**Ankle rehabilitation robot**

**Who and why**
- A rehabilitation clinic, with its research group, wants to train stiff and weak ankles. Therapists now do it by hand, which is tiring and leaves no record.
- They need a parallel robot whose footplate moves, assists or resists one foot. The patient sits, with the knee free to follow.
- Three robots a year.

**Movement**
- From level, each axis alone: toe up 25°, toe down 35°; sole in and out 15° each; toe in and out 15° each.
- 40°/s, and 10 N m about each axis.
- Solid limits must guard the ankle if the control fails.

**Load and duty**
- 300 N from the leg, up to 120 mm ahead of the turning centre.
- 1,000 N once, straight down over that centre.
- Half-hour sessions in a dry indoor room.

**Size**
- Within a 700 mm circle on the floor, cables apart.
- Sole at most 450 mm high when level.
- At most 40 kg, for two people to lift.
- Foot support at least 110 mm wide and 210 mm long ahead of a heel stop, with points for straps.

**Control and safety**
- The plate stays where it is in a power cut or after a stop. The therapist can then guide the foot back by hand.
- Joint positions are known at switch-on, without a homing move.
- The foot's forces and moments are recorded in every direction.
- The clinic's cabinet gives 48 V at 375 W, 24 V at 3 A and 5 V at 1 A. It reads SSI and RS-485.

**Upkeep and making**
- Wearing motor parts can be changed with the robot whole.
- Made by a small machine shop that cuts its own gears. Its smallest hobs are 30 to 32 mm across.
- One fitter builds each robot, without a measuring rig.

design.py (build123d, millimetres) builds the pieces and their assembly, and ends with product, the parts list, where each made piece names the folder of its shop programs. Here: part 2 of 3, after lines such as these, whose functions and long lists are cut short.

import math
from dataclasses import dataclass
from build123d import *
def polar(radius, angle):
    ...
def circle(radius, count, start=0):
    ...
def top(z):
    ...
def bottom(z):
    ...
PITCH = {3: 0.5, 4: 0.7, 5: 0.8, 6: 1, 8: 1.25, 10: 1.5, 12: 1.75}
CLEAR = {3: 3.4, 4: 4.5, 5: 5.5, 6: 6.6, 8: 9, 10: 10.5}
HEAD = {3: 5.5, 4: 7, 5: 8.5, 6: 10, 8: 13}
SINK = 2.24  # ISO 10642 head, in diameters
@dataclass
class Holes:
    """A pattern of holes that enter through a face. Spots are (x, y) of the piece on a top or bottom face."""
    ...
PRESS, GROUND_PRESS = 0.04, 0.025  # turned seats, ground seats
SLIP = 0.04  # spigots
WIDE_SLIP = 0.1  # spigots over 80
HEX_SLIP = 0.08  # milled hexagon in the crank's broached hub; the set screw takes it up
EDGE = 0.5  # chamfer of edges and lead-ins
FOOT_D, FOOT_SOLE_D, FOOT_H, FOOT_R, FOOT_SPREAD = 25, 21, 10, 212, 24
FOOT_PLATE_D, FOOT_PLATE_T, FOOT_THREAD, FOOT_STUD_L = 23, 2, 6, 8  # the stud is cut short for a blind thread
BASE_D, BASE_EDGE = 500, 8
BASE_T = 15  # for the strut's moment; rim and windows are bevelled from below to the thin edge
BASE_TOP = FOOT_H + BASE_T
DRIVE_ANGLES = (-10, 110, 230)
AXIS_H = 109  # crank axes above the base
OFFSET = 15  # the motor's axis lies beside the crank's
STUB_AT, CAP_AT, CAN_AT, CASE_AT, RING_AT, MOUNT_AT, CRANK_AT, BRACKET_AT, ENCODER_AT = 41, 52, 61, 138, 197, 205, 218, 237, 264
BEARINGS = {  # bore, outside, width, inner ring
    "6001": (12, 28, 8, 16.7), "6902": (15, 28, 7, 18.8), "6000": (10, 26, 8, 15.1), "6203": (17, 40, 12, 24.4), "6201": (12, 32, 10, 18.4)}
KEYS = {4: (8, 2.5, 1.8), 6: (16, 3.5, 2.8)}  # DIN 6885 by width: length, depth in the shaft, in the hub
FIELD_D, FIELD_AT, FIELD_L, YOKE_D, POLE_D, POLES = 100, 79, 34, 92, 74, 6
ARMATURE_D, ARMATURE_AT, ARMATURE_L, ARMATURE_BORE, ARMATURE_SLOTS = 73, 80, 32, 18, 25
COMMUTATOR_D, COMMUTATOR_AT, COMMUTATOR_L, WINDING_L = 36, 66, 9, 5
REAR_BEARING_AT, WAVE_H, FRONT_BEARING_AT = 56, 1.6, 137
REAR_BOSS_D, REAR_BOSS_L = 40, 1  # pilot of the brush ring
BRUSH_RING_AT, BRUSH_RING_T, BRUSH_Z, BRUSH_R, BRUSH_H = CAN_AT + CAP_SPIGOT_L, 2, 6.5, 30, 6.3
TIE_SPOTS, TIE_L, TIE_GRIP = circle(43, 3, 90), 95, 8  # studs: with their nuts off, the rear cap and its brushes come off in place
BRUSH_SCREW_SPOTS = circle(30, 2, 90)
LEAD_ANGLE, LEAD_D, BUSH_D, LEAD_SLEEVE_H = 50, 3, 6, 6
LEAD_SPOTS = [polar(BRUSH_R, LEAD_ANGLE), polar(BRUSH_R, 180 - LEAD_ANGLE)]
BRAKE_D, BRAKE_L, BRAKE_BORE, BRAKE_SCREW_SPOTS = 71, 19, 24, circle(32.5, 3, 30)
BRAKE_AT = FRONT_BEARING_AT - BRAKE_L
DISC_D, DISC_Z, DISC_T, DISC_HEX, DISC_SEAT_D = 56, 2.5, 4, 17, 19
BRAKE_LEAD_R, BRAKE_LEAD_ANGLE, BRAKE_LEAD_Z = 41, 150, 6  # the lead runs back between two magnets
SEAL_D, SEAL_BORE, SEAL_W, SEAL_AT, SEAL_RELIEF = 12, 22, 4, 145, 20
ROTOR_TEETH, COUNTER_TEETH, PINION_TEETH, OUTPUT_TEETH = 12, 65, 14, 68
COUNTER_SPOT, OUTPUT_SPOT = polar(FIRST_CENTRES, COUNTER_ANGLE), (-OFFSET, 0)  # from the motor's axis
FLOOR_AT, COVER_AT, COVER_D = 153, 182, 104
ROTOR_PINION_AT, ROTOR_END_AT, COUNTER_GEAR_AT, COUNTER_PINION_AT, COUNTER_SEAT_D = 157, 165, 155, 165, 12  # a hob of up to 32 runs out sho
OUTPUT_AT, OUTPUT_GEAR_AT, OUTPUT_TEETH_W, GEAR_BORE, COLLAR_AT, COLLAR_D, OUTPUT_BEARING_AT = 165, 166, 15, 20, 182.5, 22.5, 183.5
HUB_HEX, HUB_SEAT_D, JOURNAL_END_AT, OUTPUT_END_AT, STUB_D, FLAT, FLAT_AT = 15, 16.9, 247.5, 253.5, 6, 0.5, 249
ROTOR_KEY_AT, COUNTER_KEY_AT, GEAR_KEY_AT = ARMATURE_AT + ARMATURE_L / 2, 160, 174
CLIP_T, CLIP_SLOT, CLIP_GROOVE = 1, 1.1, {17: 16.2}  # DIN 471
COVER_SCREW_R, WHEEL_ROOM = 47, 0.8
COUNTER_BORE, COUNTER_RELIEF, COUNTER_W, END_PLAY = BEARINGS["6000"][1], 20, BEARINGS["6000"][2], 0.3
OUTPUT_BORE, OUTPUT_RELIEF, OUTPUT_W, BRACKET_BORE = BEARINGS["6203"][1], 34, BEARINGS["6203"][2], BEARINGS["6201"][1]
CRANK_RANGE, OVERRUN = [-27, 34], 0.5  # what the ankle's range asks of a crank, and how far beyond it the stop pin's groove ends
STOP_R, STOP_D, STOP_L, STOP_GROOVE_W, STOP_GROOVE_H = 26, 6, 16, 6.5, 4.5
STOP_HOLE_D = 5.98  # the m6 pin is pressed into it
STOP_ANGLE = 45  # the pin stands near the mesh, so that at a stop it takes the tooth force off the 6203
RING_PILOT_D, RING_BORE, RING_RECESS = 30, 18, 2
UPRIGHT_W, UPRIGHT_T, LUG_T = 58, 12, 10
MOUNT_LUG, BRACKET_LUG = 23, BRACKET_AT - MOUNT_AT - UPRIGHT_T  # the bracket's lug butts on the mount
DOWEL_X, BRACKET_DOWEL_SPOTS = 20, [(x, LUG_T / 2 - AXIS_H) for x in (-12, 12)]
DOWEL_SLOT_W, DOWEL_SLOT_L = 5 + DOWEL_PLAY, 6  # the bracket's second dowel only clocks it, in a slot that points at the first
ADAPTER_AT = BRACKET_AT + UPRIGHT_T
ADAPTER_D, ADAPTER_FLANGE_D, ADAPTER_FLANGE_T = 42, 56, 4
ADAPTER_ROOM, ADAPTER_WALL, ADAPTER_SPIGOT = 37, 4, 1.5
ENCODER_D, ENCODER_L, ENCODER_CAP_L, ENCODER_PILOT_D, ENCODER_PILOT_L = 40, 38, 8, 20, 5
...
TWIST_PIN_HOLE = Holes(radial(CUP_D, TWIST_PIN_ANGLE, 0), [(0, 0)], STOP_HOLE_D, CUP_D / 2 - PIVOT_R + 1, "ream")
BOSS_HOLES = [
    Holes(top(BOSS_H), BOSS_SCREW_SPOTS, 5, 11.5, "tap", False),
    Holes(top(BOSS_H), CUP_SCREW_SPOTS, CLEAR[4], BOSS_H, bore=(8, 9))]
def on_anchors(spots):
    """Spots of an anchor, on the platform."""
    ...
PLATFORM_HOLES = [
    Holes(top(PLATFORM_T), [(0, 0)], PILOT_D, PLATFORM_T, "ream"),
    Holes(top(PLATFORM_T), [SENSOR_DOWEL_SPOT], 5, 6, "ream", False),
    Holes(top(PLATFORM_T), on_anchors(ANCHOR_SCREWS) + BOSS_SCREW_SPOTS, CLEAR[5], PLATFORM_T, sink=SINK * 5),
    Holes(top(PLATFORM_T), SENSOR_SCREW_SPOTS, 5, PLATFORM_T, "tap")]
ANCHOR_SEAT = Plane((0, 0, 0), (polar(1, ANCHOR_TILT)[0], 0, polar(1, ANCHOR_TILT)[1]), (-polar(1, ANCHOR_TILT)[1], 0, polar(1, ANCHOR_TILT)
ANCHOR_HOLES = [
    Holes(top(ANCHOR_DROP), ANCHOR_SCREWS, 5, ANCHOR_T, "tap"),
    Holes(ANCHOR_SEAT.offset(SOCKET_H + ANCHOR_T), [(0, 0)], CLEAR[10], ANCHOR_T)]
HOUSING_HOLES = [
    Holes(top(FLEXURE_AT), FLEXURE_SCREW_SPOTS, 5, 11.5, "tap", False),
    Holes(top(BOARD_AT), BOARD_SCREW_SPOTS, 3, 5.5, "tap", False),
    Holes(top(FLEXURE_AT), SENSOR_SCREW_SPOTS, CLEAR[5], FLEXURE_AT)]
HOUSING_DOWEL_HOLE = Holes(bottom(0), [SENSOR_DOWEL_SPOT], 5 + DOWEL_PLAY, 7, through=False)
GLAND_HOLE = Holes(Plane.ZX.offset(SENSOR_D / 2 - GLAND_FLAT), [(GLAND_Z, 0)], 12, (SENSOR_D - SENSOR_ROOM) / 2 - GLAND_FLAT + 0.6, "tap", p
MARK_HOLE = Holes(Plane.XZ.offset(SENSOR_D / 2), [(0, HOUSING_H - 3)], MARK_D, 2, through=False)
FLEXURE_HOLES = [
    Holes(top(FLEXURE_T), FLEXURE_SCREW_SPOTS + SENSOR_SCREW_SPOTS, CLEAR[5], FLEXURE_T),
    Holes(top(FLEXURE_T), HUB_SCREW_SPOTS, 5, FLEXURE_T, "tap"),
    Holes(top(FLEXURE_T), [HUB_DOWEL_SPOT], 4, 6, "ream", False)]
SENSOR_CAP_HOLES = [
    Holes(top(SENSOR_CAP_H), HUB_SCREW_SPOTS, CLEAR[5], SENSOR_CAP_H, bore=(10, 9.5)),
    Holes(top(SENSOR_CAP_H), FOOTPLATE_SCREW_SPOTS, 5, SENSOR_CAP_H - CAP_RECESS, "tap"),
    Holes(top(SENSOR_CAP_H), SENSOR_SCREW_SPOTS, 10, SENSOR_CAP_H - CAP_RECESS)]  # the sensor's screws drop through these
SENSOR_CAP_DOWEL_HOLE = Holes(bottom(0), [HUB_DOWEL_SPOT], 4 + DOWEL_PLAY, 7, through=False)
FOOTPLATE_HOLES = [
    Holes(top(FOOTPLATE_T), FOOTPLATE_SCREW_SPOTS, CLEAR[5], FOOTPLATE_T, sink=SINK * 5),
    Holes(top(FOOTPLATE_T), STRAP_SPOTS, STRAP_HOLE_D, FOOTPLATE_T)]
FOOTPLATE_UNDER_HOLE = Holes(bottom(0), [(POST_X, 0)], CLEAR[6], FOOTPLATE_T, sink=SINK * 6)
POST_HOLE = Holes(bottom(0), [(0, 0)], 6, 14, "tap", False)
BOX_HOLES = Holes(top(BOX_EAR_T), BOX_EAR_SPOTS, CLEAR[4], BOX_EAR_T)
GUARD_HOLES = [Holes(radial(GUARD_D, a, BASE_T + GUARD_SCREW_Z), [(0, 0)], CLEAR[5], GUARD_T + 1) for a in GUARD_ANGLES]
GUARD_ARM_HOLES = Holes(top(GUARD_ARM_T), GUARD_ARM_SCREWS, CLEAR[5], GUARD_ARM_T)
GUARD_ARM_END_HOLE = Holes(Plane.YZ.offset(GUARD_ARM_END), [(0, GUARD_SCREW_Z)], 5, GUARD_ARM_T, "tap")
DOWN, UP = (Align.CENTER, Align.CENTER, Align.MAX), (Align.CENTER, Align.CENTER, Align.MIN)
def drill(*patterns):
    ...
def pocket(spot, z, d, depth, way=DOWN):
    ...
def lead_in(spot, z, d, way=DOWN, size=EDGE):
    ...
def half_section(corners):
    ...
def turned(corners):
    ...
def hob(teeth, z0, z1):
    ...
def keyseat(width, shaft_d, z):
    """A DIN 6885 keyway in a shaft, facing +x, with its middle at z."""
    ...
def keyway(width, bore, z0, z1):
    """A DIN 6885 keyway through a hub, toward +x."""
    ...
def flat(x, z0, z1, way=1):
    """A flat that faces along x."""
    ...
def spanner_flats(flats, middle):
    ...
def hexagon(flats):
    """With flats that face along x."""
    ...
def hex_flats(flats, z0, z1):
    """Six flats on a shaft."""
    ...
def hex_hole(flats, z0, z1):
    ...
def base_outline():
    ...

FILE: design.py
def make_base():
    with BuildPart() as base:
        extrude(base_outline(), amount=BASE_T)
        chamfer(base.faces().sort_by(Axis.Z)[0].edges(), BASE_T - BASE_EDGE)
        chamfer(base.faces().sort_by(Axis.Z)[-1].edges(), EDGE)
        drill(*BASE_HOLES)
    return base.part


def upright_outline():
    with BuildSketch() as plate:
        Circle(UPRIGHT_W / 2)
        Rectangle(UPRIGHT_W, AXIS_H, align=(Align.CENTER, Align.MAX))
    return plate.sketch


def upright(lug):
    """A round-headed plate about the crank's axis, with a lug on the base that points to the strut."""
    extrude(upright_outline(), amount=UPRIGHT_T)
    with Locations((0, -AXIS_H, 0)):
        Box(UPRIGHT_W, LUG_T, lug, align=(Align.CENTER, Align.MIN, Align.MAX))


def make_mount():
    with BuildPart() as mount:
        upright(MOUNT_LUG)
        pocket((0, 0), UPRIGHT_T, RING_PILOT_D, UPRIGHT_T)
        lead_in((0, 0), 0, RING_PILOT_D, UP)
        drill(*MOUNT_HOLES, MOUNT_DRIVE_DOWEL_HOLE, MOUNT_LUG_HOLES, MOUNT_DOWEL_HOLES)
    return mount.part


def dowel_slot():
    with BuildSketch(top(-BRACKET_LUG)) as slot:
        with Locations(BRACKET_DOWEL_SPOTS[1]):
            SlotOverall(DOWEL_SLOT_L, DOWEL_SLOT_W)
    return slot.sketch


def make_outer_bracket():
    with BuildPart() as bracket:
        upright(BRACKET_LUG)
        pocket((0, 0), UPRIGHT_T, BRACKET_BORE, UPRIGHT_T)  # H7, in which the 6201 floats
        pocket((0, 0), UPRIGHT_T, ADAPTER_D, ADAPTER_SPIGOT)
        lead_in((0, 0), 0, BRACKET_BORE, UP)
        extrude(dowel_slot(), amount=BRACKET_DOWEL_HOLE.depth, dir=(0, 0, 1), mode=Mode.SUBTRACT)
        drill(BRACKET_HOLES, BRACKET_DOWEL_HOLE, BRACKET_LUG_HOLES)
    return bracket.part


# ---- Geared motor
def make_motor_can():
    with BuildPart() as can:
        turned(CAN)
    return can.part


def make_rear_cap():
    with BuildPart() as cap:
        turned(REAR_CAP)
        drill(*REAR_CAP_HOLES)
    return cap.part


def gear_room():
    """The room of the two wheels, seen along the axis."""
    with BuildSketch() as room:
        with Locations(OUTPUT_SPOT):
            Circle(tip_d(OUTPUT_TEETH) / 2 + WHEEL_ROOM)
        with Locations(COUNTER_SPOT):
            Circle(tip_d(COUNTER_TEETH) / 2 + WHEEL_ROOM)
        fillet([v for v in room.vertices() if abs(math.dist((v.X, v.Y), OUTPUT_SPOT) - math.dist((v.X, v.Y), COUNTER_SPOT) - (tip_d(OUTPUT_TEETH) - tip_d(COUNTER_TEETH)) / 2) < 0.01], 4)
    return room.sketch


def make_gear_case():
    floor = FLOOR_AT - CASE_AT
    with BuildPart() as case:
        turned(CASE)
        extrude(Pos(0, 0, floor) * gear_room(), amount=COVER_AT - FLOOR_AT, mode=Mode.SUBTRACT)
        pocket(COUNTER_SPOT, floor, COUNTER_BORE, COUNTER_W)  # H7 seat of a 6000
        pocket(COUNTER_SPOT, floor, COUNTER_RELIEF, COUNTER_W + EDGE)
        lead_in(COUNTER_SPOT, floor, COUNTER_BORE)
        lead_in((0, 0), floor, SEAL_BORE)
        drill(*CASE_REAR_HOLES, *CASE_HOLES)
    return case.part


def stop_groove():
    """The pin in the output gear meets its ends, which keep the crank off the base."""
    beyond = OVERRUN - math.degrees((STOP_GROOVE_W - STOP_D) / 2 / STOP_R)
    with BuildSketch() as groove:
        with BuildLine() as arc:
            CenterArc(OUTPUT_SPOT, STOP_R, STOP_ANGLE + CRANK_RANGE[0] - beyond, CRANK_RANGE[1] - CRANK_RANGE[0] + 2 * beyond)
        SlotArc(arc.edge(), STOP_GROOVE_W)
    return groove.sketch


def make_gear_cover():
    with BuildPart() as cover:
        turned(COVER)
        pocket(OUTPUT_SPOT, COVER_T, OUTPUT_RELIEF, COVER_T)
        pocket(OUTPUT_SPOT, COVER_T, OUTPUT_BORE, RING_AT - OUTPUT_BEARING_AT)  # H7 seat of the 6203
        lead_in(OUTPUT_SPOT, COVER_T, OUTPUT_BORE)
        pocket(COUNTER_SPOT, 0, COUNTER_BORE, COUNTER_W + END_PLAY, UP)  # H7 seat of a 6000
        pocket(COUNTER_SPOT, 0, COUNTER_RELIEF, COUNTER_W + END_PLAY + EDGE, UP)
        lead_in(COUNTER_SPOT, 0, COUNTER_BORE, UP)
        extrude(stop_groove(), amount=STOP_GROOVE_H, dir=(0, 0, 1), mode=Mode.SUBTRACT)
        drill(*COVER_HOLES, COVER_DOWEL_HOLE)
    return cover.part


def make_flange_ring():
    with BuildPart() as ring:
        turned(RING)
        drill(*RING_HOLES)
    return ring.part


def make_rotor_shaft():
    with BuildPart() as shaft:
        turned(ROTOR_SHAFT)
        keyseat(6, ARMATURE_BORE, ROTOR_KEY_AT - STUB_AT)
        hex_flats(DISC_HEX - WIDE_SLIP, BRAKE_AT - STUB_AT, FRONT_BEARING_AT - STUB_AT)
        hob(ROTOR_TEETH, ROTOR_PINION_AT - STUB_AT, ROTOR_END_AT - STUB_AT)
    return shaft.part


def make_countershaft():
    with BuildPart() as shaft:
        turned(COUNTERSHAFT)
        keyseat(4, COUNTER_SEAT_D, COUNTER_KEY_AT - COUNTER_AT)
        hob(PINION_TEETH, COUNTER_PINION_AT - COUNTER_AT, COVER_AT - 1 - COUNTER_AT)
    return shaft.part


def make_counter_gear():
    with BuildPart() as gear:
        turned(COUNTER_GEAR)
        keyway(4, COUNTER_SEAT_D, 0, COUNTER_GEAR_W)
        hob(COUNTER_TEETH, 0, COUNTER_GEAR_W)
    return gear.part


def make_output_gear():
    with BuildPart() as gear:
        turned(OUTPUT_GEAR)
        keyway(6, GEAR_BORE, 0, OUTPUT_GEAR_L)
        hob(OUTPUT_TEETH, 0, OUTPUT_TEETH_W)
        drill(STOP_PIN_HOLE)
    return gear.part


def make_output_shaft():
    with BuildPart() as shaft:
        turned(OUTPUT_SHAFT)
        keyseat(6, GEAR_BORE, GEAR_KEY_AT - OUTPUT_AT)
        hex_flats(HUB_HEX - HEX_SLIP, CRANK_AT - OUTPUT_AT, BRACKET_AT - OUTPUT_AT)
        flat(STUB_D / 2 - FLAT, FLAT_AT - OUTPUT_AT, OUTPUT_END_AT - OUTPUT_AT)
    return shaft.part


def make_encoder_adapter():
    with BuildPart() as adapter:
        turned(ADAPTER)
        drill(*ADAPTER_HOLES)
    return adapter.part


# ---- Crank, ball joints and rods
def crank_side():
    """The crank seen along its shaft: hub, tapered arm and the pad, which turns up toward the rod."""
    on_pad = lambda along, down: PAD.from_local_coords((along, 0, -down))
    upper, lower = [[(p.X, p.Y) for p in (on_pad(-PAD_D / 2, down), on_pad(knee, down))] for down, knee in ((SOCKET_H, PAD_KNEE), (SOCKET_H + PAD_T, PAD_KNEE + 3))]
    lean = math.degrees(math.atan2(upper[1][1], upper[1][0]))
    with BuildSketch() as side:
        Polygon(polar(ARM_ROOT_H / 2, lean - 90), upper[1], upper[0], lower[0], lower[1], polar(ARM_ROOT_H / 2, lean + 90), align=None)
        Circle(HUB_D / 2)
        fillet([v for v in side.vertices() if v.X < 0 and v.X > lower[1][0] - 1 or math.dist((v.X, v.Y), upper[1]) < 0.01], 8.5)
    return side.sketch


def crank_plan():
    """The crank seen along the socket's axis, in the pad's plane: the arm widens to the round pad."""
    inner = PAD.to_local_coords(Vector(0, 0, 0)).Y
    way = 1 if inner > 0 else -1
    touch = math.degrees(math.atan2(abs(inner), PAD_BLEND) + math.acos(PAD_D / 2 / math.hypot(PAD_BLEND, inner)))
    tangent, far = polar(PAD_D / 2, touch), 150
    with BuildSketch() as plan:
        Circle(PAD_D / 2)
        Polygon((0, -way * PAD_D / 2), (far, -way * PAD_D / 2), (far, inner), (PAD_BLEND, inner), (tangent[0], way * tangent[1]), align=None)
        fillet([v for v in plan.vertices() if abs(v.X - PAD_BLEND) < 0.01], 10)
    return plan.sketch


def make_crank():
    with BuildPart() as plan:
        extrude(PAD.offset(-SOCKET_H - PAD_T) * crank_plan(), amount=200, dir=PAD.z_dir)
        chamfer(plan.faces().sort_by(Axis((0, 0, 0), PAD.z_dir))[0].edges(), PAD_BEVEL)
    with BuildPart() as crank:
        extrude(Pos(0, 0, ARM_W) * crank_side(), amount=PAD_D, dir=(0, 0, -1))
        add(plan.part, mode=Mode.INTERSECT)
        Cylinder(HUB_D / 2, HUB_L, rotation=(0, 0, 180), align=UP)
        hex_hole(HUB_HEX, 0, HUB_L)
        lead_in((0, 0), 0, HUB_HEX, UP, HUB_EDGE)
        drill(PAD_HOLE, HUB_SCREW_HOLE, DRIVER_HOLE)
    return crank.part


def make_socket():
    with BuildPart() as socket:
        turned(SOCKET)
        for way in (-1, 1):
            flat(SOCKET_FLATS / 2, -SOCKET_H, -SOCKET_DEPTH, way)
    return socket.part


def make_ball_seat():
    with BuildPart() as seat:
        turned(BALL_SEAT)
    return seat.part


def make_socket_cap():
    with BuildPart() as cap:
        turned(SOCKET_CAP)
        drill(*HOOK_HOLES)
    return cap.part


def make_ball_stud():
    with BuildPart() as stud:
        turned(STUD)
        drill(STUD_KEY_HOLE)
        hex_hole(STUD_HEX, POLE_Z, POLE_Z + STUD_HEX_DEPTH)
    return stud.part


def make_sleeve():
    with BuildPart() as sleeve:
        turned(SLEEVE)
        spanner_flats(SLEEVE_FLATS, SLEEVE_L / 2)
    return sleeve.part


def make_rod():
    with BuildPart() as rod:
        turned(ROD)
        spanner_flats(ROD_FLATS, ROD_L / 2)
    return rod.part


# ---- Strut and pivot
def fork(z):
    """An open slot along y in the end of a shaft, for a cross pin."""
    with BuildSketch(Plane.XZ) as slot:
        with Locations((0, z)):
            SlotOverall(2 * FORK_DEPTH, FORK_W, rotation=90)
    return slot.sketch


def make_strut():
    with BuildPart() as strut:
        turned(STRUT)
        hex_flats(STRUT_NUT_FLATS, STRUT_HEX_AT, STRUT_SLEEVE_AT)
        extrude(fork(0), amount=STRUT_D, both=True, mode=Mode.SUBTRACT)
        drill(STRUT_HEAD_HOLE, STUD_PIN_HOLE)
    return strut.part

def make_strut_flange():
    with BuildPart() as flange:
        turned(STRUT_FLANGE)
        drill(STRUT_FLANGE_HOLES, STRUT_FLANGE_DOWEL_HOLE, STRUT_PIN_HOLE)
    return flange.part


def make_strut_sleeve():
    with BuildPart() as sleeve:
        turned(STRUT_SLEEVE)
        drill(STRUT_SLEEVE_HOLE)
    return sleeve.part


def make_strut_nut():
    with BuildPart() as nut:
        turned(STRUT_NUT)
        hex_flats(STRUT_NUT_FLATS, 0, STRUT_NUT_H)
    return nut.part


def pocket_d(at):
    """The twist pin's pocket, so far from the ball's centre; the pin lies along its wall."""
    return 2 * at * math.tan(math.radians(POCKET_ANGLE)) + STOP_D / math.cos(math.radians(POCKET_ANGLE))


def make_pivot_stud():
    r = PIVOT_BALL_D / 2
    with BuildPart() as stud:
        turned(PIVOT_STUD)
        with Locations(Plane.YZ.offset(POCKET_FLOOR)):
            Cylinder(pocket_d(POCKET_CONE_AT) / 2, r, align=UP, mode=Mode.SUBTRACT)
        with Locations(Plane.YZ.offset(POCKET_CONE_AT)):
            Cone(pocket_d(POCKET_CONE_AT) / 2, pocket_d(r) / 2, r - POCKET_CONE_AT, align=UP, mode=Mode.SUBTRACT)
        extrude(fork(PIVOT_STUD_L), amount=STRUT_THREAD, both=True, mode=Mode.SUBTRACT)
    return stud.part


def cup_mouth(z):
    """The egg-shaped mouth at a height; its wall flares at 45 degrees from where the neck meets it."""
    neck = math.degrees(math.asin(PIVOT_NECK_D / 2 / PIVOT_R))
    heel, toe, side = [out - down - z for down, out in [polar(PIVOT_R, abs(swing) + neck) for swing in (*ANKLE["tilt"], ANKLE["lean"][1])]]
    toe_r = side - MOUTH_TAPER
    flank = math.degrees(math.acos(MOUTH_TAPER / (toe - toe_r)))
    with BuildSketch(top(z), mode=Mode.PRIVATE) as mouth:
        with BuildLine():
            arcs = [CenterArc((toe - toe_r, 0), toe_r, -flank, 2 * flank), CenterArc((0, 0), side, flank, 90 - flank),
                    CenterArc((side - heel, 0), side, 90, 180), CenterArc((0, 0), side, 270, 90 - flank)]
            for arc, following in zip(arcs, arcs[1:] + arcs[:1]):
                Line(arc @ 1, following @ 0)
        make_face()
    return mouth.sketch


def make_pivot_cup():
    with BuildPart() as cup:
        turned(pivot_cup())
        extrude(cup_mouth(CUP_NOSE_Z), amount=CUP_UNDERSIDE - CUP_NOSE_Z, taper=45, mode=Mode.SUBTRACT)
        drill(CUP_HOLES, TWIST_PIN_HOLE)
    return cup.part


def make_pivot_seat():
    with BuildPart() as seat:
        turned(PIVOT_SEAT)
    return seat.part


# ---- Platform
ANCHOR_CORNER = ((ANCHOR_DROP - ANCHOR_T) * polar(1, ANCHOR_TILT)[0] - SOCKET_H) / polar(1, ANCHOR_TILT)[1]  # where its two lower faces meet
ANCHOR_SETBACK = ANCHOR_BEND_R * math.tan(math.radians(ANCHOR_TILT / 2))
ANCHOR_LEG = ANCHOR_SEAT.to_local_coords(Vector(ANCHOR_CORNER, 0, ANCHOR_DROP - ANCHOR_T)).X - ANCHOR_SETBACK  # from the socket's hole to the bend
ANCHOR_BEND_X, ANCHOR_TOE_R = ANCHOR_CORNER + ANCHOR_SETBACK, 10


def make_anchor():
    """A bent strip about the centre of its ball; x runs along it, toward the rod."""
    with BuildPart() as anchor:
        with BuildSketch(top(ANCHOR_DROP - ANCHOR_T)) as foot:
            with Locations((ANCHOR_BEND_X, 0)):
                Rectangle(ANCHOR_END - ANCHOR_BEND_X, ANCHOR_W, align=(Align.MIN, Align.CENTER))
            fillet(foot.vertices().group_by(Axis.X)[-1], ANCHOR_TOE_R)
        extrude(amount=ANCHOR_T)
        revolve(anchor.faces().sort_by(Axis.X)[0], Axis((ANCHOR_BEND_X, 0, ANCHOR_DROP - ANCHOR_T - ANCHOR_BEND_R), (0, -1, 0)), ANCHOR_TILT)
        with BuildSketch(ANCHOR_SEAT.offset(SOCKET_H)):
            Circle(ANCHOR_W / 2)
            Rectangle(ANCHOR_LEG, ANCHOR_W, align=(Align.MIN, Align.CENTER))
        extrude(amount=ANCHOR_T)
        drill(*ANCHOR_HOLES)
    return anchor.part


def make_pivot_boss():
    with BuildPart() as boss:
        turned(BOSS)
        drill(*BOSS_HOLES)
    return boss.part


def platform_outline():
    with BuildSketch() as disc:
        Circle(PLATFORM_D / 2)
        with Locations(*on_anchors([NUT_WINDOW_SPOT])):
            Circle(NUT_WINDOW_D / 2, mode=Mode.SUBTRACT)  # over the nut of each socket
    return disc.sketch


def make_platform():
    with BuildPart() as platform:
        extrude(platform_outline(), amount=PLATFORM_T)
        chamfer([edge for face in platform.faces().filter_by(Plane.XY) for edge in face.outer_wire().edges()], EDGE)
        drill(*PLATFORM_HOLES)
    return platform.part


def make_sensor_housing():
    with BuildPart() as housing:
        turned(HOUSING)
        with Locations(Plane(GLAND_HOLE.mouths[0], z_dir=GLAND_HOLE.face.z_dir)):
            Cylinder(GLAND_SEAT_D / 2, 2 * GLAND_FLAT, align=UP, mode=Mode.SUBTRACT)  # spot face of the cable gland
        drill(*HOUSING_HOLES, HOUSING_DOWEL_HOLE, GLAND_HOLE, MARK_HOLE)
    return housing.part


def flexure_windows():
    with BuildSketch() as windows:
        Circle(SENSOR_ROOM / 2)
        Circle(FLEXURE_HUB_D / 2, mode=Mode.SUBTRACT)
        Rectangle(FLEXURE_D, BEAM_W, mode=Mode.SUBTRACT)
        Rectangle(BEAM_W, FLEXURE_D, mode=Mode.SUBTRACT)
        fillet(windows.vertices(), BEAM_ROOT)
    return windows.sketch


def blade_slot():
    with BuildSketch() as slot:
        with BuildLine() as arc:
            CenterArc((0, 0), SENSOR_ROOM / 2 + BLADE_T + BLADE_SLOT_W / 2, -BLADE_ANGLE, 2 * BLADE_ANGLE)
        SlotArc(arc.edge(), BLADE_SLOT_W)
    return slot.sketch


def make_flexure():
    with BuildPart() as flexure:
        turned(FLEXURE)
        extrude(flexure_windows(), amount=FLEXURE_T, dir=(0, 0, 1), mode=Mode.SUBTRACT)
        extrude([place * blade_slot().face() for place in PolarLocations(0, 4).locations], amount=FLEXURE_T, dir=(0, 0, 1), mode=Mode.SUBTRACT)
        drill(*FLEXURE_HOLES)
    return flexure.part


def make_sensor_cap():
    with BuildPart() as cap:
        turned(SENSOR_CAP)
        with BuildSketch(top(SKIRT_Z)):
            Circle(CAP_RECESS_D / 2)
            Circle(CAP_HUB_D / 2, mode=Mode.SUBTRACT)
        extrude(amount=CAP_RECESS - SKIRT_Z, mode=Mode.SUBTRACT)
        drill(*SENSOR_CAP_HOLES, SENSOR_CAP_DOWEL_HOLE)
    return cap.part


def make_sensor_board():
    with BuildPart() as board:
        Cylinder(BOARD_D / 2, BOARD_T, align=UP)
        drill(Holes(top(BOARD_T), BOARD_SCREW_SPOTS, BOARD_HOLE_D, BOARD_T))
    return board.part


def footplate_outline():
    with BuildSketch() as sole:
        with Locations((HEEL_X + FOOTPLATE_W / 2, 0)):
            Circle(FOOTPLATE_W / 2)
            Rectangle(TOE_X - HEEL_X - FOOTPLATE_W / 2, FOOTPLATE_W, align=(Align.MIN, Align.CENTER))
        fillet(sole.vertices().group_by(Axis.X)[-1], TOE_CORNER)
    return sole.sketch


def make_footplate():
    with BuildPart() as plate:
        extrude(footplate_outline(), amount=FOOTPLATE_T)
        chamfer(plate.faces().sort_by(Axis.Z)[-1].edges(), SOLE_EDGE)
        chamfer(plate.faces().sort_by(Axis.Z)[0].edges(), EDGE)
        drill(*FOOTPLATE_HOLES, FOOTPLATE_UNDER_HOLE)
    return plate.part


def make_heel_post():
    with BuildPart() as post:
        turned(POST)
        drill(POST_HOLE)
    return post.part


def make_connector_box():
    (x0, x1), (y0, y1) = BOX_X, BOX_Y
    with BuildPart() as box:
        with BuildSketch():
            with Locations(((x0 + x1) / 2, (y0 + y1) / 2)):
                RectangleRounded(x1 - x0, y1 - y0, BOX_CORNER)
        extrude(amount=BOX_H)
        with BuildSketch():
            SlotCenterPoint(Vector(BOX_EAR_SPOTS[0]) / 2 + Vector(BOX_EAR_SPOTS[1]) / 2, BOX_EAR_SPOTS[0], BOX_EAR_D)
        extrude(amount=BOX_EAR_T)
        fillet(box.edges().group_by(Axis.Z)[-1], BOX_WALL)
        with Locations(((x0 + x1) / 2, (y0 + y1) / 2)):
            Box(x1 - x0 - 2 * BOX_WALL, y1 - y0 - 2 * BOX_WALL, BOX_H - BOX_WALL, align=UP, mode=Mode.SUBTRACT)
        for y, across, high in ((y1, 3, 4), (y0, 1, 1)):
            with Locations((BUNDLE_X, y)):
                Box(across * BUNDLE_PITCH + 0.4, 3 * BOX_WALL, high * BUNDLE_PITCH + 0.2, align=UP, mode=Mode.SUBTRACT)  # ways of the leads
        drill(BOX_HOLES, *[Holes(Plane.YZ.offset(x1), [(y, INLET_Z)], d + 0.2, BOX_WALL) for y, d, *_ in INLETS.values()])
    return box.part


# ---- Crank guard
def make_crank_guard():
    inside = GUARD_D - 2 * GUARD_T
    with BuildPart() as guard:
        turned(section((inside, 0), (GUARD_D, 0), (GUARD_D, GUARD_H, EDGE), (inside, GUARD_H, EDGE)))
        with BuildSketch(mode=Mode.PRIVATE) as notch:
            Polygon((0, 0), *[polar(GUARD_D, a) for a in GUARD_NOTCH], align=None)
        extrude(notch.sketch, amount=GUARD_NOTCH_H, dir=(0, 0, 1), mode=Mode.SUBTRACT)
        drill(*GUARD_HOLES)
    return guard.part


def guard_arm_side():
    """The bent strip seen from its side; x runs outward from the strut."""
    end, inner = GUARD_ARM_END, GUARD_ARM_END - GUARD_ARM_T
    with BuildSketch() as side:
        Polygon((GUARD_ARM_FROM, 0), (end, 0), (end, GUARD_ARM_H), (inner, GUARD_ARM_H), (inner, GUARD_ARM_T), (GUARD_ARM_FROM, GUARD_ARM_T), align=None)
        fillet([v for v in side.vertices() if math.dist((v.X, v.Y), (end, 0)) < 0.01], GUARD_ARM_BEND_R + GUARD_ARM_T)
        fillet([v for v in side.vertices() if math.dist((v.X, v.Y), (inner, GUARD_ARM_T)) < 0.01], GUARD_ARM_BEND_R)
    return side.sketch


def make_guard_arm():
    with BuildPart() as arm:
        extrude(Plane.XZ * guard_arm_side(), amount=GUARD_ARM_W / 2, both=True)
        drill(GUARD_ARM_HOLES, GUARD_ARM_END_HOLE)
    return arm.part


# ---- Bought: standard parts
def hex_socket(z, flats, depth):
    with BuildSketch(top(z), mode=Mode.PRIVATE) as key:
        RegularPolygon(flats / 2, 6, major_radius=False)
    extrude(key.sketch, amount=-depth, mode=Mode.SUBTRACT)


def make_cap_screw(d, length):
    with BuildPart() as screw:
        turned(section((0, -length), (d, -length, min(0.12 * d, 0.6)), (d, 0), (HEAD[d], 0), (HEAD[d], d, 0.1 * d), (0, d)))
        hex_socket(d, {3: 2.5, 4: 3, 5: 4, 6: 5, 8: 6}[d], 0.55 * d)
    return screw.part


def make_countersunk_screw(d, length):
    with BuildPart() as screw:
        turned(section((0, -length), (d, -length, 0.1 * d), (d, -(SINK - 1) * d / 2), (SINK * d, 0), (0, 0)))
        hex_socket(0, {5: 3, 6: 4}[d], 0.44 * d)
    return screw.part


def make_set_screw(d, length):
    with BuildPart() as screw:
        turned(section((0, -length), (d, -length, 0.12 * d), (d, 0), (0, 0)))
        hex_socket(0, d / 2, 0.39 * length)
    return screw.part


def make_nut(d, flats, height):
    with BuildPart() as nut:
        with BuildSketch():
            RegularPolygon(flats / 2, 6, major_radius=False)
        extrude(amount=height)
        revolve(half_section(nut_blank(d, flats, height)), Axis.Z, mode=Mode.INTERSECT)
    return nut.part


def make_stud(d, length):
    with BuildPart() as stud:
        turned(section((0, -length), (d, -length, 0.12 * d), (d, 0), (0, 0)))
    return stud.part


def make_dowel(d, length):
    with BuildPart() as dowel:
        turned(section((0, 0), (d, 0, 0.1 * d), (d, length, 0.1 * d), (0, length)))
    return dowel.part


def make_washer(bore, d, thickness):
    with BuildPart() as washer:
        turned(section((bore, 0), (d, 0), (d, thickness), (bore, thickness)))
    return washer.part


def make_inner_ring(name):
    bore, _, width, rim = BEARINGS[name]
    with BuildPart() as ring:
        turned(section((bore, 0, 0.3), (rim, 0), (rim, width), (bore, width, 0.3)))
    return ring.part


def make_outer_ring(name):
    _, outside, width, rim = BEARINGS[name]
    with BuildPart() as ring:
        turned(section((rim + 0.4, 0), (outside, 0, 0.3), (outside, width, 0.3), (rim + 0.4, width)))
    return ring.part


def make_shaft_seal():
    """Its air side lies on z = 0."""
    wall, web, rim = SEAL_BORE - 2.5, 1.2, SEAL_W - 0.2
    with BuildPart() as seal:
        turned(section((SEAL_D + 2, 0), (SEAL_BORE, 0, 0.3), (SEAL_BORE, SEAL_W, 0.3), (wall, SEAL_W), (wall, web), (SEAL_D + 3.5, web),
                       (SEAL_D + 3, rim), (SEAL_D + 1.8, rim), (SEAL_D, 0.72 * SEAL_W)))
    return seal.part


def make_key(width):
    with BuildPart() as key:
        with BuildSketch():
            SlotOverall(KEYS[width][0], width)
        extrude(amount=width)
        chamfer(key.faces().sort_by(Axis.Z)[0].edges() + key.faces().sort_by(Axis.Z)[-1].edges(), 0.3)
    return key.part


def make_circlip(d):
    inner, lug, back, gap, wide = CLIP_GROOVE[d] / 2, 3.6, 2.2, 3.3, 3.4
    across = (gap + wide) / 2
    with BuildPart() as clip:
        with BuildSketch():
            with Locations((0, 0.2 * back)):
                Circle(inner + 0.8 * back)
            with Locations((-across, -0.6 * inner), (across, -0.6 * inner)):
                Rectangle(wide, inner + lug, align=(Align.CENTER, Align.MAX))
            Circle(inner + lug, mode=Mode.INTERSECT)
            Circle(inner, mode=Mode.SUBTRACT)
            Rectangle(gap, inner + 2 * lug, align=(Align.CENTER, Align.MAX), mode=Mode.SUBTRACT)
            with Locations(*[(x, -math.sqrt((inner + 1.9) ** 2 - across**2)) for x in (-across, across)]):
                Circle(0.85, mode=Mode.SUBTRACT)  # for the pliers
        extrude(amount=CLIP_T)
    return clip.part


def make_wave_washer():
    thickness, turns = 0.4, [math.radians(10 * k) for k in range(36)]
    wave = (WAVE_H - thickness) / 2
    rims = [Edge.make_spline([(d / 2 * math.cos(a), d / 2 * math.sin(a), wave + wave * math.cos(3 * a)) for a in turns], periodic=True) for d in (22.4, 27.6)]
    with BuildPart() as washer:
        extrude(Face.make_surface_from_curves(*rims), amount=thickness, dir=(0, 0, 1))
    return washer.part


def make_foot():
    with BuildPart() as foot:
        Cone(FOOT_SOLE_D / 2, FOOT_D / 2, FOOT_H, align=DOWN)
        fillet(foot.edges().group_by(Axis.Z)[0], 1.5)
        pocket((0, 0), 0, FOOT_PLATE_D, FOOT_PLATE_T)
    return foot.part


def make_foot_stud():
    with BuildPart() as stud:
        turned(section((0, -FOOT_PLATE_T), (FOOT_PLATE_D, -FOOT_PLATE_T), (FOOT_PLATE_D, 0), (FOOT_THREAD, 0), (FOOT_THREAD, FOOT_STUD_L, 0.6), (0, FOOT_STUD_L)))
    return stud.part


def make_gland():
    with BuildPart() as gland:
        turned(section((5, -8), (12, -8), (12, 5.5), (16.8, 5.5), (16.8, 16), (15.9, 17), (12, 22), (5, 22)))
        with BuildSketch():
            RegularPolygon(7.5, 6, major_radius=False)
            Circle(2.5, mode=Mode.SUBTRACT)
        extrude(amount=3.5)
    return gland.part


# ---- Bought: the frameless motor, the brake, the encoder and the wiring's parts
def make_field_ring():
    with BuildPart() as field:
        with BuildSketch():
            Circle(YOKE_D / 2 + 0.1)
            Circle(POLE_D / 2, mode=Mode.SUBTRACT)
            with PolarLocations(POLE_D / 2 + 5, POLES, 90):
                Rectangle(14, 10, mode=Mode.SUBTRACT)  # between the magnets
        extrude(amount=FIELD_L)
        turned(section((YOKE_D, 0), (FIELD_D - 0.06, 0, EDGE), (FIELD_D - 0.06, FIELD_L, EDGE), (YOKE_D, FIELD_L)))
    return field.part


def make_armature():
    sleeve = COMMUTATOR_AT - ARMATURE_AT
    with BuildPart() as armature:
        turned(section((ARMATURE_BORE, sleeve, EDGE), (26, sleeve), (26, 0), (ARMATURE_D, 0), (ARMATURE_D, ARMATURE_L), (ARMATURE_BORE, ARMATURE_L, EDGE)))
        with PolarLocations(ARMATURE_D / 2, ARMATURE_SLOTS):
            Box(3, 2, ARMATURE_L, align=UP, mode=Mode.SUBTRACT)  # mouths of the slots
        keyway(6, ARMATURE_BORE, 4, ARMATURE_L)
    return armature.part


def make_windings():
    with BuildPart() as windings:
        for z, bore in ((-WINDING_L, 26), (ARMATURE_L, 42)):
            turned(section((bore, z), (ARMATURE_D - 4, z, 2), (ARMATURE_D - 4, z + WINDING_L, 2), (bore, z + WINDING_L)))
    return windings.part


def make_commutator():
    with BuildPart() as commutator:
        turned(section((26, 0), (COMMUTATOR_D, 0, 1), (COMMUTATOR_D, COMMUTATOR_L), (26, COMMUTATOR_L)))
        with PolarLocations(COMMUTATOR_D / 2, ARMATURE_SLOTS):
            Box(1.6, 0.6, COMMUTATOR_L, align=UP, mode=Mode.SUBTRACT)  # between the bars
    return commutator.part


def make_brush_ring():
    with BuildPart() as ring:
        turned(section((REAR_BOSS_D + 0.4, 0), (76, 0), (76, BRUSH_RING_T), (REAR_BOSS_D + 0.4, BRUSH_RING_T)))
        with PolarLocations(BRUSH_R - 0.5, 2):
            Box(15, 9, BRUSH_Z + 4, align=UP)  # brush boxes, with their springs inside
            with Locations((-3.5, 0, BRUSH_Z)):
                Box(8, 5.1, BRUSH_H + 0.1, mode=Mode.SUBTRACT)
        for start in (0, 180 - LEAD_ANGLE):
            with BuildSketch(top(BRUSH_RING_T)):
                with BuildLine() as arc:
                    CenterArc((0, 0), BRUSH_R, start, LEAD_ANGLE)
                SlotArc(arc.edge(), 4)
            extrude(amount=1)  # the strap from a brush to the sleeve of its lead
        with Locations(*LEAD_SPOTS):
            Cylinder(BUSH_D / 2, LEAD_SLEEVE_H, align=UP)
        drill(Holes(top(BRUSH_RING_T), BRUSH_SCREW_SPOTS, CLEAR[3], BRUSH_RING_T), Holes(top(LEAD_SLEEVE_H), LEAD_SPOTS, LEAD_D, LEAD_SLEEVE_H))
    return ring.part


def make_brush():
    with BuildPart() as brush:
        with Locations((BRUSH_R, 0, 0)):
            Box(14, 5, BRUSH_H, align=(Align.MAX, Align.CENTER, Align.CENTER))
        Cylinder(COMMUTATOR_D / 2 + 0.03, BRUSH_H, mode=Mode.SUBTRACT)
    return brush.part


def make_brake():
    low, high = DISC_Z - 0.05, DISC_Z + DISC_T + 0.05
    with BuildPart() as brake:
        turned(section((BRAKE_BORE, 0), (BRAKE_D - SLIP, 0, EDGE), (BRAKE_D - SLIP, BRAKE_L, EDGE), (BRAKE_BORE, BRAKE_L),
                       (BRAKE_BORE, high), (DISC_D + 1, high), (DISC_D + 1, low), (BRAKE_BORE, low)))
        with Locations(Rot(0, 0, BRAKE_LEAD_ANGLE) * Pos(BRAKE_LEAD_R - 1.5, 0, BRAKE_LEAD_Z)):
            Box(9, 6, 5, align=UP)  # the lead's outlet
        drill(BRAKE_HOLES)
    return brake.part


def make_brake_disc():
    with BuildPart() as disc:
        Cylinder(DISC_D / 2, DISC_T, align=UP)
        hex_hole(DISC_HEX, 0, DISC_T)
    return disc.part


def make_lead_bush():
    with BuildPart() as bush:
        turned(section((LEAD_D, -2), (9, -2, 0.5), (9, 0), (BUSH_D, 0), (BUSH_D, 10), (LEAD_D, 10)))
    return bush.part


def make_encoder_body():
    length = ENCODER_L - ENCODER_CAP_L
    with BuildPart() as body:
        turned(section((0, -ENCODER_PILOT_L), (ENCODER_PILOT_D - SLIP, -ENCODER_PILOT_L, 0.3), (ENCODER_PILOT_D - SLIP, 0), (ENCODER_D, 0, EDGE), (ENCODER_D, 5),
                       (ENCODER_D - 2, 5), (ENCODER_D - 2, 8), (ENCODER_D - 1, 8), (ENCODER_D - 1, length), (0, length)))
        drill(ENCODER_HOLES)
    return body.part


def make_encoder_cap():
    with BuildPart() as cap:
        turned(section((0, 0), (ENCODER_D, 0), (ENCODER_D, ENCODER_CAP_L, 2), (18, ENCODER_CAP_L), (18, ENCODER_CAP_L - 0.6), (0, ENCODER_CAP_L - 0.6)))
        with Locations(Plane((0, -ENCODER_D / 2 + 2, 3.5), z_dir=(0, -1, 0))):
            Cylinder(3.4, 7, align=UP)  # the cable's sleeve
    return cap.part


def make_encoder_magnet():
    depth = OUTPUT_END_AT - JOURNAL_END_AT + EDGE
    with BuildPart() as hub:
        turned(section((STUB_D, 0, 0.3), (MAGNET_D, 0, 0.3), (MAGNET_D, MAGNET_L, 0.3), (0, MAGNET_L), (0, depth), (STUB_D, depth)))
        drill(MAGNET_HOLE)
    return hub.part


def make_strain_gauge():
    with BuildPart() as gauge:
        Box(6, 5.6, 0.2, align=UP)
    return gauge.part


WASHER_T, LUG_T_PALM, LUG_REACH, LUG_TUBE = 1.2, 0.8, 18, 4.4


def make_ring_terminal():
    with BuildPart() as lug:
        with BuildSketch():
            Circle(5)
            Rectangle(11, LUG_TUBE, align=(Align.MIN, Align.CENTER))
            Circle(2.65, mode=Mode.SUBTRACT)
        extrude(amount=LUG_T_PALM)
        with BuildSketch(Plane.YZ.offset(LUG_REACH)):
            with Locations((0, LUG_TUBE / 2)):
                Circle(LUG_TUBE / 2)
                Circle(LEAD_D / 2, mode=Mode.SUBTRACT)
        extrude(amount=-8)
    return lug.part


PLUG_D, PLUG_L = 19, 39


def make_plug():
    with BuildPart() as plug:
        turned(section((0, 0), (12.9, 0), (12.9, 3.5), (PLUG_D, 3.5, EDGE), (PLUG_D, 14, EDGE), (17, 14), (17, 28), (11, 31), (11, PLUG_L), (0, PLUG_L)))
        with Locations((0, 6.3, 0)):
            Box(1.8, 0.9, 3.5, align=UP)  # the key
        with Locations((0, 0, PLUG_L - 3.5)):
            Box(17, 5, 5)  # the cable clamp
        drill(Holes(bottom(0), [(0, 0), *circle(3.8, 7, 90)], 1.1, 10))
    return plug.part


def inlet_pins(name):
    *_, pin_circle, count, _ = INLETS[name]
    return [*circle(pin_circle / 2, count - 1, 90 + 180 / (count - 1)), (0, 0)]


def make_inlet(name):
    """A panel socket; the wall lies on its flange, and the plug comes from +z."""
    _, d, flange, front, back, cups, bore, *_, pin = INLETS[name]
    with BuildPart() as inlet:
        turned(section((0, -back), (d, -back), (d, -2.5), (flange, -2.5), (flange, 0), (d, 0), (d, front, 0.4), (bore, front), (bore, 1), (0, 1)))
        with Locations((0, bore / 2, 1)):
            Box(2.2, 1.2, front, align=UP, mode=Mode.SUBTRACT)  # for the plug's key
        with Locations(*[(*spot, -back - cups) for spot in inlet_pins(name)]):
            Cylinder(pin / 2, cups + back + front - 2, align=UP)
    return inlet.part


def make_inlet_nut(name):
    d, flats = INLETS[name][1], INLETS[name][7]
    with BuildPart() as nut:
        extrude(hexagon(flats), amount=2)
        pocket((0, 0), 2, d, 2)
    return nut.part


def meshing(angle, teeth, spot, other_teeth, other_spot):
    """The angle at which a wheel meshes with another that stands at the given angle."""
    line = math.degrees(math.atan2(other_spot[1] - spot[1], other_spot[0] - spot[0]))
    return line + 180 - (0.5 - (line - angle) * teeth / 360) * 360 / other_teeth


def in_holes(place, holes, sunk=0):
    """The places of the screws of a hole pattern, heads outward."""
    depth = sunk + (holes.bore[1] if holes.bore else 0)
    return [place * Plane(mouth, z_dir=holes.face.z_dir).offset(-depth).location for mouth in holes.mouths]


def spot_of(place, *point):
    return [round(v, 3) for v in (place * Pos(*point)).position]


def way_of(place, *way):
    return [round(v, 6) for v in (place * Pos(*way)).position - place.position]


if __name__ == "__main__":
    FLIP, SIDEWAYS = Rot(180, 0, 0), Rot(0, 90, 0)
    base_at = Pos(0, 0, FOOT_H)
    feet = [base_at * Pos(*spot) for spot in FOOT_SPOTS]
    axes = [Rot(0, 0, a) * Pos(0, 0, BASE_TOP + AXIS_H) * Plane.YZ.location for a in DRIVE_ANGLES]  # z outward along each crank's axis, y up
    counter_turn = meshing(0, OUTPUT_TEETH, OUTPUT_SPOT, PINION_TEETH, COUNTER_SPOT)
    rotor_turn = meshing(counter_turn, COUNTER_TEETH, COUNTER_SPOT, ROTOR_TEETH, (0, 0))

    def crank_line(station):
        return [axis * Pos(0, 0, station) for axis in axes]

    def motor_line(station):
        return [axis * Pos(OFFSET, 0, station) for axis in axes]

    def rotor_line(station):
        return [place * Rot(0, 0, rotor_turn) for place in motor_line(station)]

    def counter_line(station):
        return [place * Pos(*COUNTER_SPOT) * Rot(0, 0, counter_turn) for place in motor_line(station)]

    def keyed(places, width, shaft_d):
        return [place * Pos(shaft_d / 2 - KEYS[width][1], 0, 0) * SIDEWAYS for place in places]

    def screws(places, holes, sunk=0):
        return [seat for place in places for seat in in_holes(place, holes, sunk)]

    def copies(piece, places):
        return [place * piece for place in places]

    pivot_at, platform_at = Pos(0, 0, PIVOT_Z), Pos(0, 0, PLATFORM_Z)
    boss_at, pivot_stud_at = pivot_at * Pos(0, 0, CUP_TOP), pivot_at * Rot(0, 0, POCKET_TURN) * FLIP
    strut_flange_at, strut_at = Pos(0, 0, BASE_TOP), Pos(0, 0, STRUT_AT) * Rot(0, 0, POCKET_TURN)
    sensor_at = platform_at * Pos(0, 0, PLATFORM_T)
    flexure_at, sensor_cap_at, board_at, footplate_at = [sensor_at * Pos(0, 0, z) for z in (FLEXURE_AT, SENSOR_CAP_AT, BOARD_AT, SENSOR_H)]
    box_at = Rot(0, 0, BOX_ANGLE) * Pos(0, 0, BASE_TOP)
    guard_arms = [Rot(0, 0, a) * Pos(0, 0, BASE_TOP) for a in GUARD_ANGLES]
    inlets = {name: box_at * Pos(BOX_X[1] - BOX_WALL, y, INLET_Z) * Plane.YZ.location for name, (y, *_) in INLETS.items()}
    anchors = [Rot(0, 0, a) * Pos(*UPPER_BALL, PLATFORM_Z - ANCHOR_DROP) * Rot(0, 0, ANCHOR_ANGLE) for a in DRIVE_ANGLES]
    sockets = [*[place * PAD.location for place in crank_line(CRANK_AT)], *[place * ANCHOR_SEAT.location * FLIP for place in anchors]]
    balls = [place.position for place in sockets]
    studs = [Plane(balls[k], z_dir=balls[(k + 3) % 6] - balls[k], x_dir=(balls[(k + 3) % 6] - balls[k]).cross(Vector(0, 0, 1))).location for k in range(6)]
    sleeve_at = NUT_AT + NUT_H
    gauges = [flexure_at * Rot(0, 0, 90 * beam) * Pos(GAUGE_R, 0, FLEXURE_T / 2) * Rot(90 * side, 0, 0) * Pos(0, 0, (FLEXURE_T, BEAM_W)[side % 2] / 2) for beam in range(4) for side in range(4)]
    lugs = [box_at * Pos(x, y, WASHER_T) * Rot(0, 0, way) for x, y, way in EARTH_LUGS]
    gland_at = in_holes(sensor_at, GLAND_HOLE)[0]
    plugs = [Pos(470, y, PLUG_D / 2) * Rot(0, 0, 15) * Rot(0, -90, 0) for y in (122, 178, 96, 148)]  # of the three encoders and the sensor
    rear_bearings, outer_bearings = rotor_line(REAR_BEARING_AT), crank_line(BRACKET_AT)
    counter_bearings = counter_line(COUNTER_AT) + counter_line(COVER_AT)

    assembly = Compound(children=[
        base_at * make_base(),  # Base-1
        *copies(make_foot(), feet),  # Foot
        *copies(make_foot_stud(), feet),  # Foot stud
        *copies(make_mount(), crank_line(MOUNT_AT)),  # Mount
        *copies(make_dowel(5, 10), screws([base_at], BASE_HOLES[3], BASE_HOLES[3].depth)),  # Mount dowel
        *copies(make_cap_screw(8, 25), [seat * FLIP for seat in screws(crank_line(MOUNT_AT), MOUNT_LUG_HOLES, LUG_T)]),  # Mount screw
        *copies(make_outer_bracket(), crank_line(BRACKET_AT)),  # Outer bracket
        *copies(make_dowel(5, 12), screws(crank_line(MOUNT_AT), MOUNT_HOLES[1], MOUNT_HOLES[1].depth)),  # Bracket dowel
        *copies(make_cap_screw(6, 20), [seat * FLIP for seat in screws(crank_line(BRACKET_AT), BRACKET_LUG_HOLES, LUG_T)]),  # Bracket screw
        *copies(make_motor_can(), motor_line(CAN_AT)),  # Motor can
        *copies(make_rear_cap(), motor_line(CAP_AT)),  # Rear cap
        *copies(make_stud(4, TIE_L), screws(motor_line(CASE_AT), CASE_REAR_HOLES[0], TIE_GRIP - TIE_L)),  # Tie bolt
        *copies(make_nut(4, 7, 3.2), [seat * FLIP for seat in screws(motor_line(CAP_AT), REAR_CAP_HOLES[0], REAR_CAP_T)]),  # Tie nut
        *copies(make_field_ring(), motor_line(FIELD_AT)),  # Field ring
        *copies(make_armature(), rotor_line(ARMATURE_AT)),  # Armature
        *copies(make_windings(), rotor_line(ARMATURE_AT)),  # Windings
        *copies(make_commutator(), rotor_line(COMMUTATOR_AT)),  # Commutator
        *copies(make_brush_ring(), motor_line(BRUSH_RING_AT)),  # Brush ring
        *copies(make_brush(), [place * Rot(0, 0, a) for place in motor_line(BRUSH_RING_AT + BRUSH_Z) for a in (0, 180)]),  # Brush
        *copies(make_cap_screw(3, 8), screws(motor_line(CAP_AT), REAR_CAP_HOLES[2], -BRUSH_RING_T)),  # Brush ring screw
        *copies(make_lead_bush(), screws(motor_line(CAP_AT), REAR_CAP_HOLES[1], REAR_CAP_T)),  # Lead bush
        *copies(make_rotor_shaft(), rotor_line(STUB_AT)),  # Rotor shaft
        *copies(make_key(6), keyed(rotor_line(ROTOR_KEY_AT), 6, ARMATURE_BORE)),  # Rotor key
        *copies(make_wave_washer(), motor_line(REAR_BEARING_AT - WAVE_H)),  # Wave washer
        *copies(make_inner_ring("6001"), rear_bearings),  # Rear bearing inner
        *copies(make_outer_ring("6001"), rear_bearings),  # Rear bearing outer
        *copies(make_inner_ring("6902"), rotor_line(FRONT_BEARING_AT)),  # Front bearing inner
        *copies(make_outer_ring("6902"), motor_line(FRONT_BEARING_AT)),  # Front bearing outer
        *copies(make_shaft_seal(), motor_line(SEAL_AT)),  # Rotor seal
        *copies(make_brake(), motor_line(BRAKE_AT)),  # Brake
        *copies(make_brake_disc(), rotor_line(BRAKE_AT + DISC_Z)),  # Brake disc
        *copies(make_cap_screw(3, 20), screws(motor_line(BRAKE_AT), BRAKE_HOLES)),  # Brake screw
        *copies(make_gear_case(), motor_line(CASE_AT)),  # Gear case
        *copies(make_gear_cover(), motor_line(COVER_AT)),  # Gear cover
        *copies(make_dowel(4, 12), screws(motor_line(CASE_AT), CASE_HOLES[1], 6)),  # Cover dowel
        *copies(make_cap_screw(4, 20), screws(motor_line(COVER_AT), COVER_HOLES[0])),  # Cover screw
        *copies(make_countershaft(), counter_line(COUNTER_AT)),  # Countershaft
        *copies(make_counter_gear(), counter_line(COUNTER_GEAR_AT)),  # Counter gear
        *copies(make_key(4), keyed(counter_line(COUNTER_KEY_AT), 4, COUNTER_SEAT_D)),  # Counter key
        *copies(make_inner_ring("6000"), counter_bearings),  # Counter bearing inner
        *copies(make_outer_ring("6000"), counter_bearings),  # Counter bearing outer
        *copies(make_output_shaft(), crank_line(OUTPUT_AT)),  # Output shaft
        *copies(make_output_gear(), crank_line(OUTPUT_GEAR_AT)),  # Output gear
        *copies(make_key(6), keyed(crank_line(GEAR_KEY_AT), 6, GEAR_BORE)),  # Gear key
        *copies(make_dowel(STOP_HOLE_D + GROUND_PRESS, STOP_L), screws(crank_line(OUTPUT_GEAR_AT), STOP_PIN_HOLE, STOP_PIN_HOLE.depth)),  # Stop pin
        *copies(make_inner_ring("6203"), crank_line(OUTPUT_BEARING_AT)),  # Output bearing inner
        *copies(make_outer_ring("6203"), crank_line(OUTPUT_BEARING_AT)),  # Output bearing outer
        *copies(make_circlip(17), crank_line(BEARING_GROOVE_AT)),  # Bearing circlip
        *copies(make_flange_ring(), crank_line(RING_AT)),  # Flange ring
        *copies(make_dowel(5, 24), screws(motor_line(COVER_AT), COVER_HOLES[2], COVER_HOLES[2].depth)),  # Drive dowel
        *copies(make_cap_screw(4, 12), screws(crank_line(RING_AT), RING_HOLES[0])),  # Ring screw
        *copies(make_cap_screw(5, 14), screws(crank_line(MOUNT_AT), MOUNT_HOLES[0])),  # Drive screw
        *copies(make_crank(), crank_line(CRANK_AT)),  # Crank
        *copies(make_set_screw(6, 8), screws(crank_line(CRANK_AT), HUB_SCREW_HOLE, (HUB_D - HUB_HEX + HEX_SLIP) / 2 - 8)),  # Crank set screw
        *copies(make_inner_ring("6201"), outer_bearings),  # Bracket bearing inner
        *copies(make_outer_ring("6201"), outer_bearings),  # Bracket bearing outer
        *copies(make_encoder_magnet(), crank_line(JOURNAL_END_AT)),  # Encoder magnet
        *copies(make_set_screw(3, 4), screws(crank_line(JOURNAL_END_AT), MAGNET_HOLE, MAGNET_HOLE.depth - 4)),  # Magnet screw
        *copies(make_encoder_adapter(), crank_line(ADAPTER_AT)),  # Encoder adapter
        *copies(make_cap_screw(3, 10), [seat * FLIP for seat in screws(crank_line(ADAPTER_AT), ADAPTER_HOLES[0], ADAPTER_FLANGE_T)]),  # Adapter screw
        *copies(make_encoder_body(), crank_line(ENCODER_AT)),  # Encoder
        *copies(make_encoder_cap(), crank_line(ENCODER_AT + ENCODER_L - ENCODER_CAP_L)),  # Encoder cap
        *copies(make_cap_screw(3, 10), screws(crank_line(ADAPTER_AT), ADAPTER_HOLES[1])),  # Encoder screw
        *copies(make_socket(), sockets),  # Socket
        *copies(make_ball_seat(), sockets),  # Ball seat
        *copies(make_socket_cap(), sockets),  # Socket cap
        *copies(make_ball_stud(), studs),  # Ball stud
        *copies(make_sleeve(), [stud * Pos(0, 0, sleeve_at) for stud in studs]),  # Sleeve
        *copies(make_nut(ROD_D, 18, NUT_H), [stud * Pos(0, 0, z) for stud in studs for z in (NUT_AT, sleeve_at + SLEEVE_L)]),  # Jam nut
        *copies(make_rod(), [stud * Pos(0, 0, STUD_L) for stud in studs[:3]]),  # Rod
        strut_at * make_strut(),  # Strut-1
        strut_flange_at * make_strut_flange(),  # Strut flange-1
        screws([base_at], BASE_HOLES[7], BASE_HOLES[7].depth)[0] * make_dowel(5, 12),  # Strut dowel-1
        *copies(make_cap_screw(6, 25), screws([strut_flange_at], STRUT_FLANGE_HOLES)),  # Strut screw
        screws([strut_flange_at], STRUT_PIN_HOLE, (STRUT_HUB_D + STRUT_PIN_L) / 2)[0] * make_dowel(CROSS_PIN_D, STRUT_PIN_L),  # Strut pin-1
        strut_at * Pos(0, 0, STRUT_SLEEVE_AT) * make_strut_sleeve(),  # Strut sleeve-1
        pivot_stud_at * Pos(0, 0, STRUT_NUT_AT) * make_strut_nut(),  # Strut nut-1
        screws([strut_at], STUD_PIN_HOLE, STRUT_D)[0] * make_dowel(CROSS_HOLE_D + GROUND_PRESS, STRUT_D),  # Stud pin-1
        pivot_stud_at * make_pivot_stud(),  # Pivot stud-1
        pivot_at * make_pivot_cup(),  # Pivot cup-1
        pivot_at * make_pivot_seat(),  # Pivot seat-1
        screws([pivot_at], TWIST_PIN_HOLE, CUP_D / 2 - TWIST_PIN_AT)[0] * make_dowel(STOP_HOLE_D + GROUND_PRESS, STOP_L),  # Twist pin-1
        *copies(make_cap_screw(4, 25), screws([boss_at], BOSS_HOLES[1])),  # Cup screw
        *copies(make_anchor(), anchors),  # Anchor
        *copies(make_nut(SHANK_D, 16, 8.4), screws(anchors, ANCHOR_HOLES[1])),  # Anchor nut
        boss_at * make_pivot_boss(),  # Pivot boss-1
        platform_at * make_platform(),  # Platform-1
        *copies(make_countersunk_screw(5, 16), screws([platform_at], PLATFORM_HOLES[2])[:6]),  # Anchor screw
        *copies(make_countersunk_screw(5, 20), screws([platform_at], PLATFORM_HOLES[2])[6:]),  # Boss screw
        sensor_at * make_sensor_housing(),  # Sensor housing-1
        screws([platform_at], PLATFORM_HOLES[1], PLATFORM_HOLES[1].depth)[0] * make_dowel(5, 12),  # Sensor dowel-1
        *copies(make_cap_screw(5, 45), screws([flexure_at], FLEXURE_HOLES[0])[4:]),  # Sensor screw
        board_at * make_sensor_board(),  # Sensor board-1
        *copies(make_cap_screw(3, 6), screws([sensor_at], HOUSING_HOLES[1], -BOARD_T)),  # Board screw
        gland_at * make_gland(),  # Cable gland-1
        flexure_at * make_flexure(),  # Flexure-1
        *copies(make_strain_gauge(), gauges),  # Strain gauge
        *copies(make_cap_screw(5, 20), screws([flexure_at], FLEXURE_HOLES[0])[:4]),  # Flexure screw
        screws([flexure_at], FLEXURE_HOLES[2], 6)[0] * make_dowel(4, 12),  # Hub dowel-1
        sensor_cap_at * make_sensor_cap(),  # Sensor cap-1
        *copies(make_cap_screw(5, 20), screws([sensor_cap_at], SENSOR_CAP_HOLES[0])),  # Hub screw
        footplate_at * make_footplate(),  # Footplate-1
        *copies(make_countersunk_screw(5, 20), screws([footplate_at], FOOTPLATE_HOLES[0])),  # Footplate screw
        footplate_at * Pos(POST_X, 0, FOOTPLATE_T) * make_heel_post(),  # Heel post-1
        screws([footplate_at], FOOTPLATE_UNDER_HOLE)[0] * make_countersunk_screw(6, 20),  # Post screw-1
        box_at * make_connector_box(),  # Connector box-1
        *copies(make_cap_screw(4, 12), screws([box_at], BOX_HOLES)),  # Box screw
        inlets["Motor"] * make_inlet("Motor"),  # Motor inlet-1
        inlets["Motor"] * Pos(0, 0, BOX_WALL) * make_inlet_nut("Motor"),  # Motor inlet nut-1
        inlets["Brake"] * make_inlet("Brake"),  # Brake inlet-1
        inlets["Brake"] * Pos(0, 0, BOX_WALL) * make_inlet_nut("Brake"),  # Brake inlet nut-1
        *copies(make_washer(5.3, 15, WASHER_T), screws([base_at], BASE_HOLES[6])),  # Terminal washer
        *copies(make_ring_terminal(), lugs),  # Ring terminal
        *copies(make_cap_screw(5, 10), [lug * Pos(0, 0, LUG_T_PALM) for lug in lugs]),  # Terminal screw
        *copies(make_guard_arm(), guard_arms),  # Guard arm
        *copies(make_cap_screw(5, 12), screws(guard_arms, GUARD_ARM_HOLES)),  # Arm screw
        base_at * make_crank_guard(),  # Crank guard-1
        *copies(make_cap_screw(5, 10), [seat for holes in GUARD_HOLES for seat in screws([base_at], holes)]),  # Guard screw
        *copies(make_plug(), plugs),  # Plug
    ])

    # ---- Pieces
    def made(name, material, finish, *threads):
        return {name: {"folder": name.lower().replace(" ", "_"), "material": material, "finish": finish, **({"threads": list(threads)} if threads else {})}}

    def thread(male, d, z0, z1, pitch=0):
        return {"male": male, "d": d, "pitch": pitch or PITCH[d], "from": [0, 0, z0], "to": [0, 0, z1]}

    def tapped(holes):
        return [{"male": False, "d": holes.d, "pitch": holes.lead, "from": list(mouth), "to": list(mouth - holes.face.z_dir * holes.depth)} for mouth in holes.mouths]

    def unit(name, material, finish, grams, **more):
        return {"bought": name, "material": material, "finish": finish, "grams": grams, **more}

    ALUMINIUM, CARBON, ALLOY, TURNING, BRONZE = "aluminium 6061-T6", "steel C45", "alloy steel 42CrMo4", "free-cutting steel 11SMnPb30", "phosphor bronze"
    STRUCTURAL, GEAR_STEEL = "structural steel S355", "case-hardening steel 16MnCr5"
    BLACK, BLACKENED = "black paint", "blackened steel"
    MOTOR = "frameless brushed DC torque motor 100 x 32, 48 V, 2.6 A, 2 N m, peak 5 N m, 600 rpm"
    FOOT = f"rubber foot with stud 25 x 10, M6 x 18, 28 kg; stud cut to {FOOT_STUD_L}"
    BRUSH_GEAR = "brush ring 76 with two sprung carbon brushes 5 x 6.3, 6 A"
    BRAKE = "slim spring-applied holding brake 71 x 19, 3.2 N m, 24 V, 0.7 A to release, disc for a hexagon of 17"
    ENCODER = "bearingless magnetic absolute encoder 40 mm, 14 bit, SSI, 5 V, with magnet hub for a shaft of 6"
    INLET = {"Motor": "keyed round panel socket M20x1, 6 poles, 250 V, 7 A, with nut", "Brake": "keyed round panel socket M16x1, 8 poles, 125 V, 5 A, with nut"}
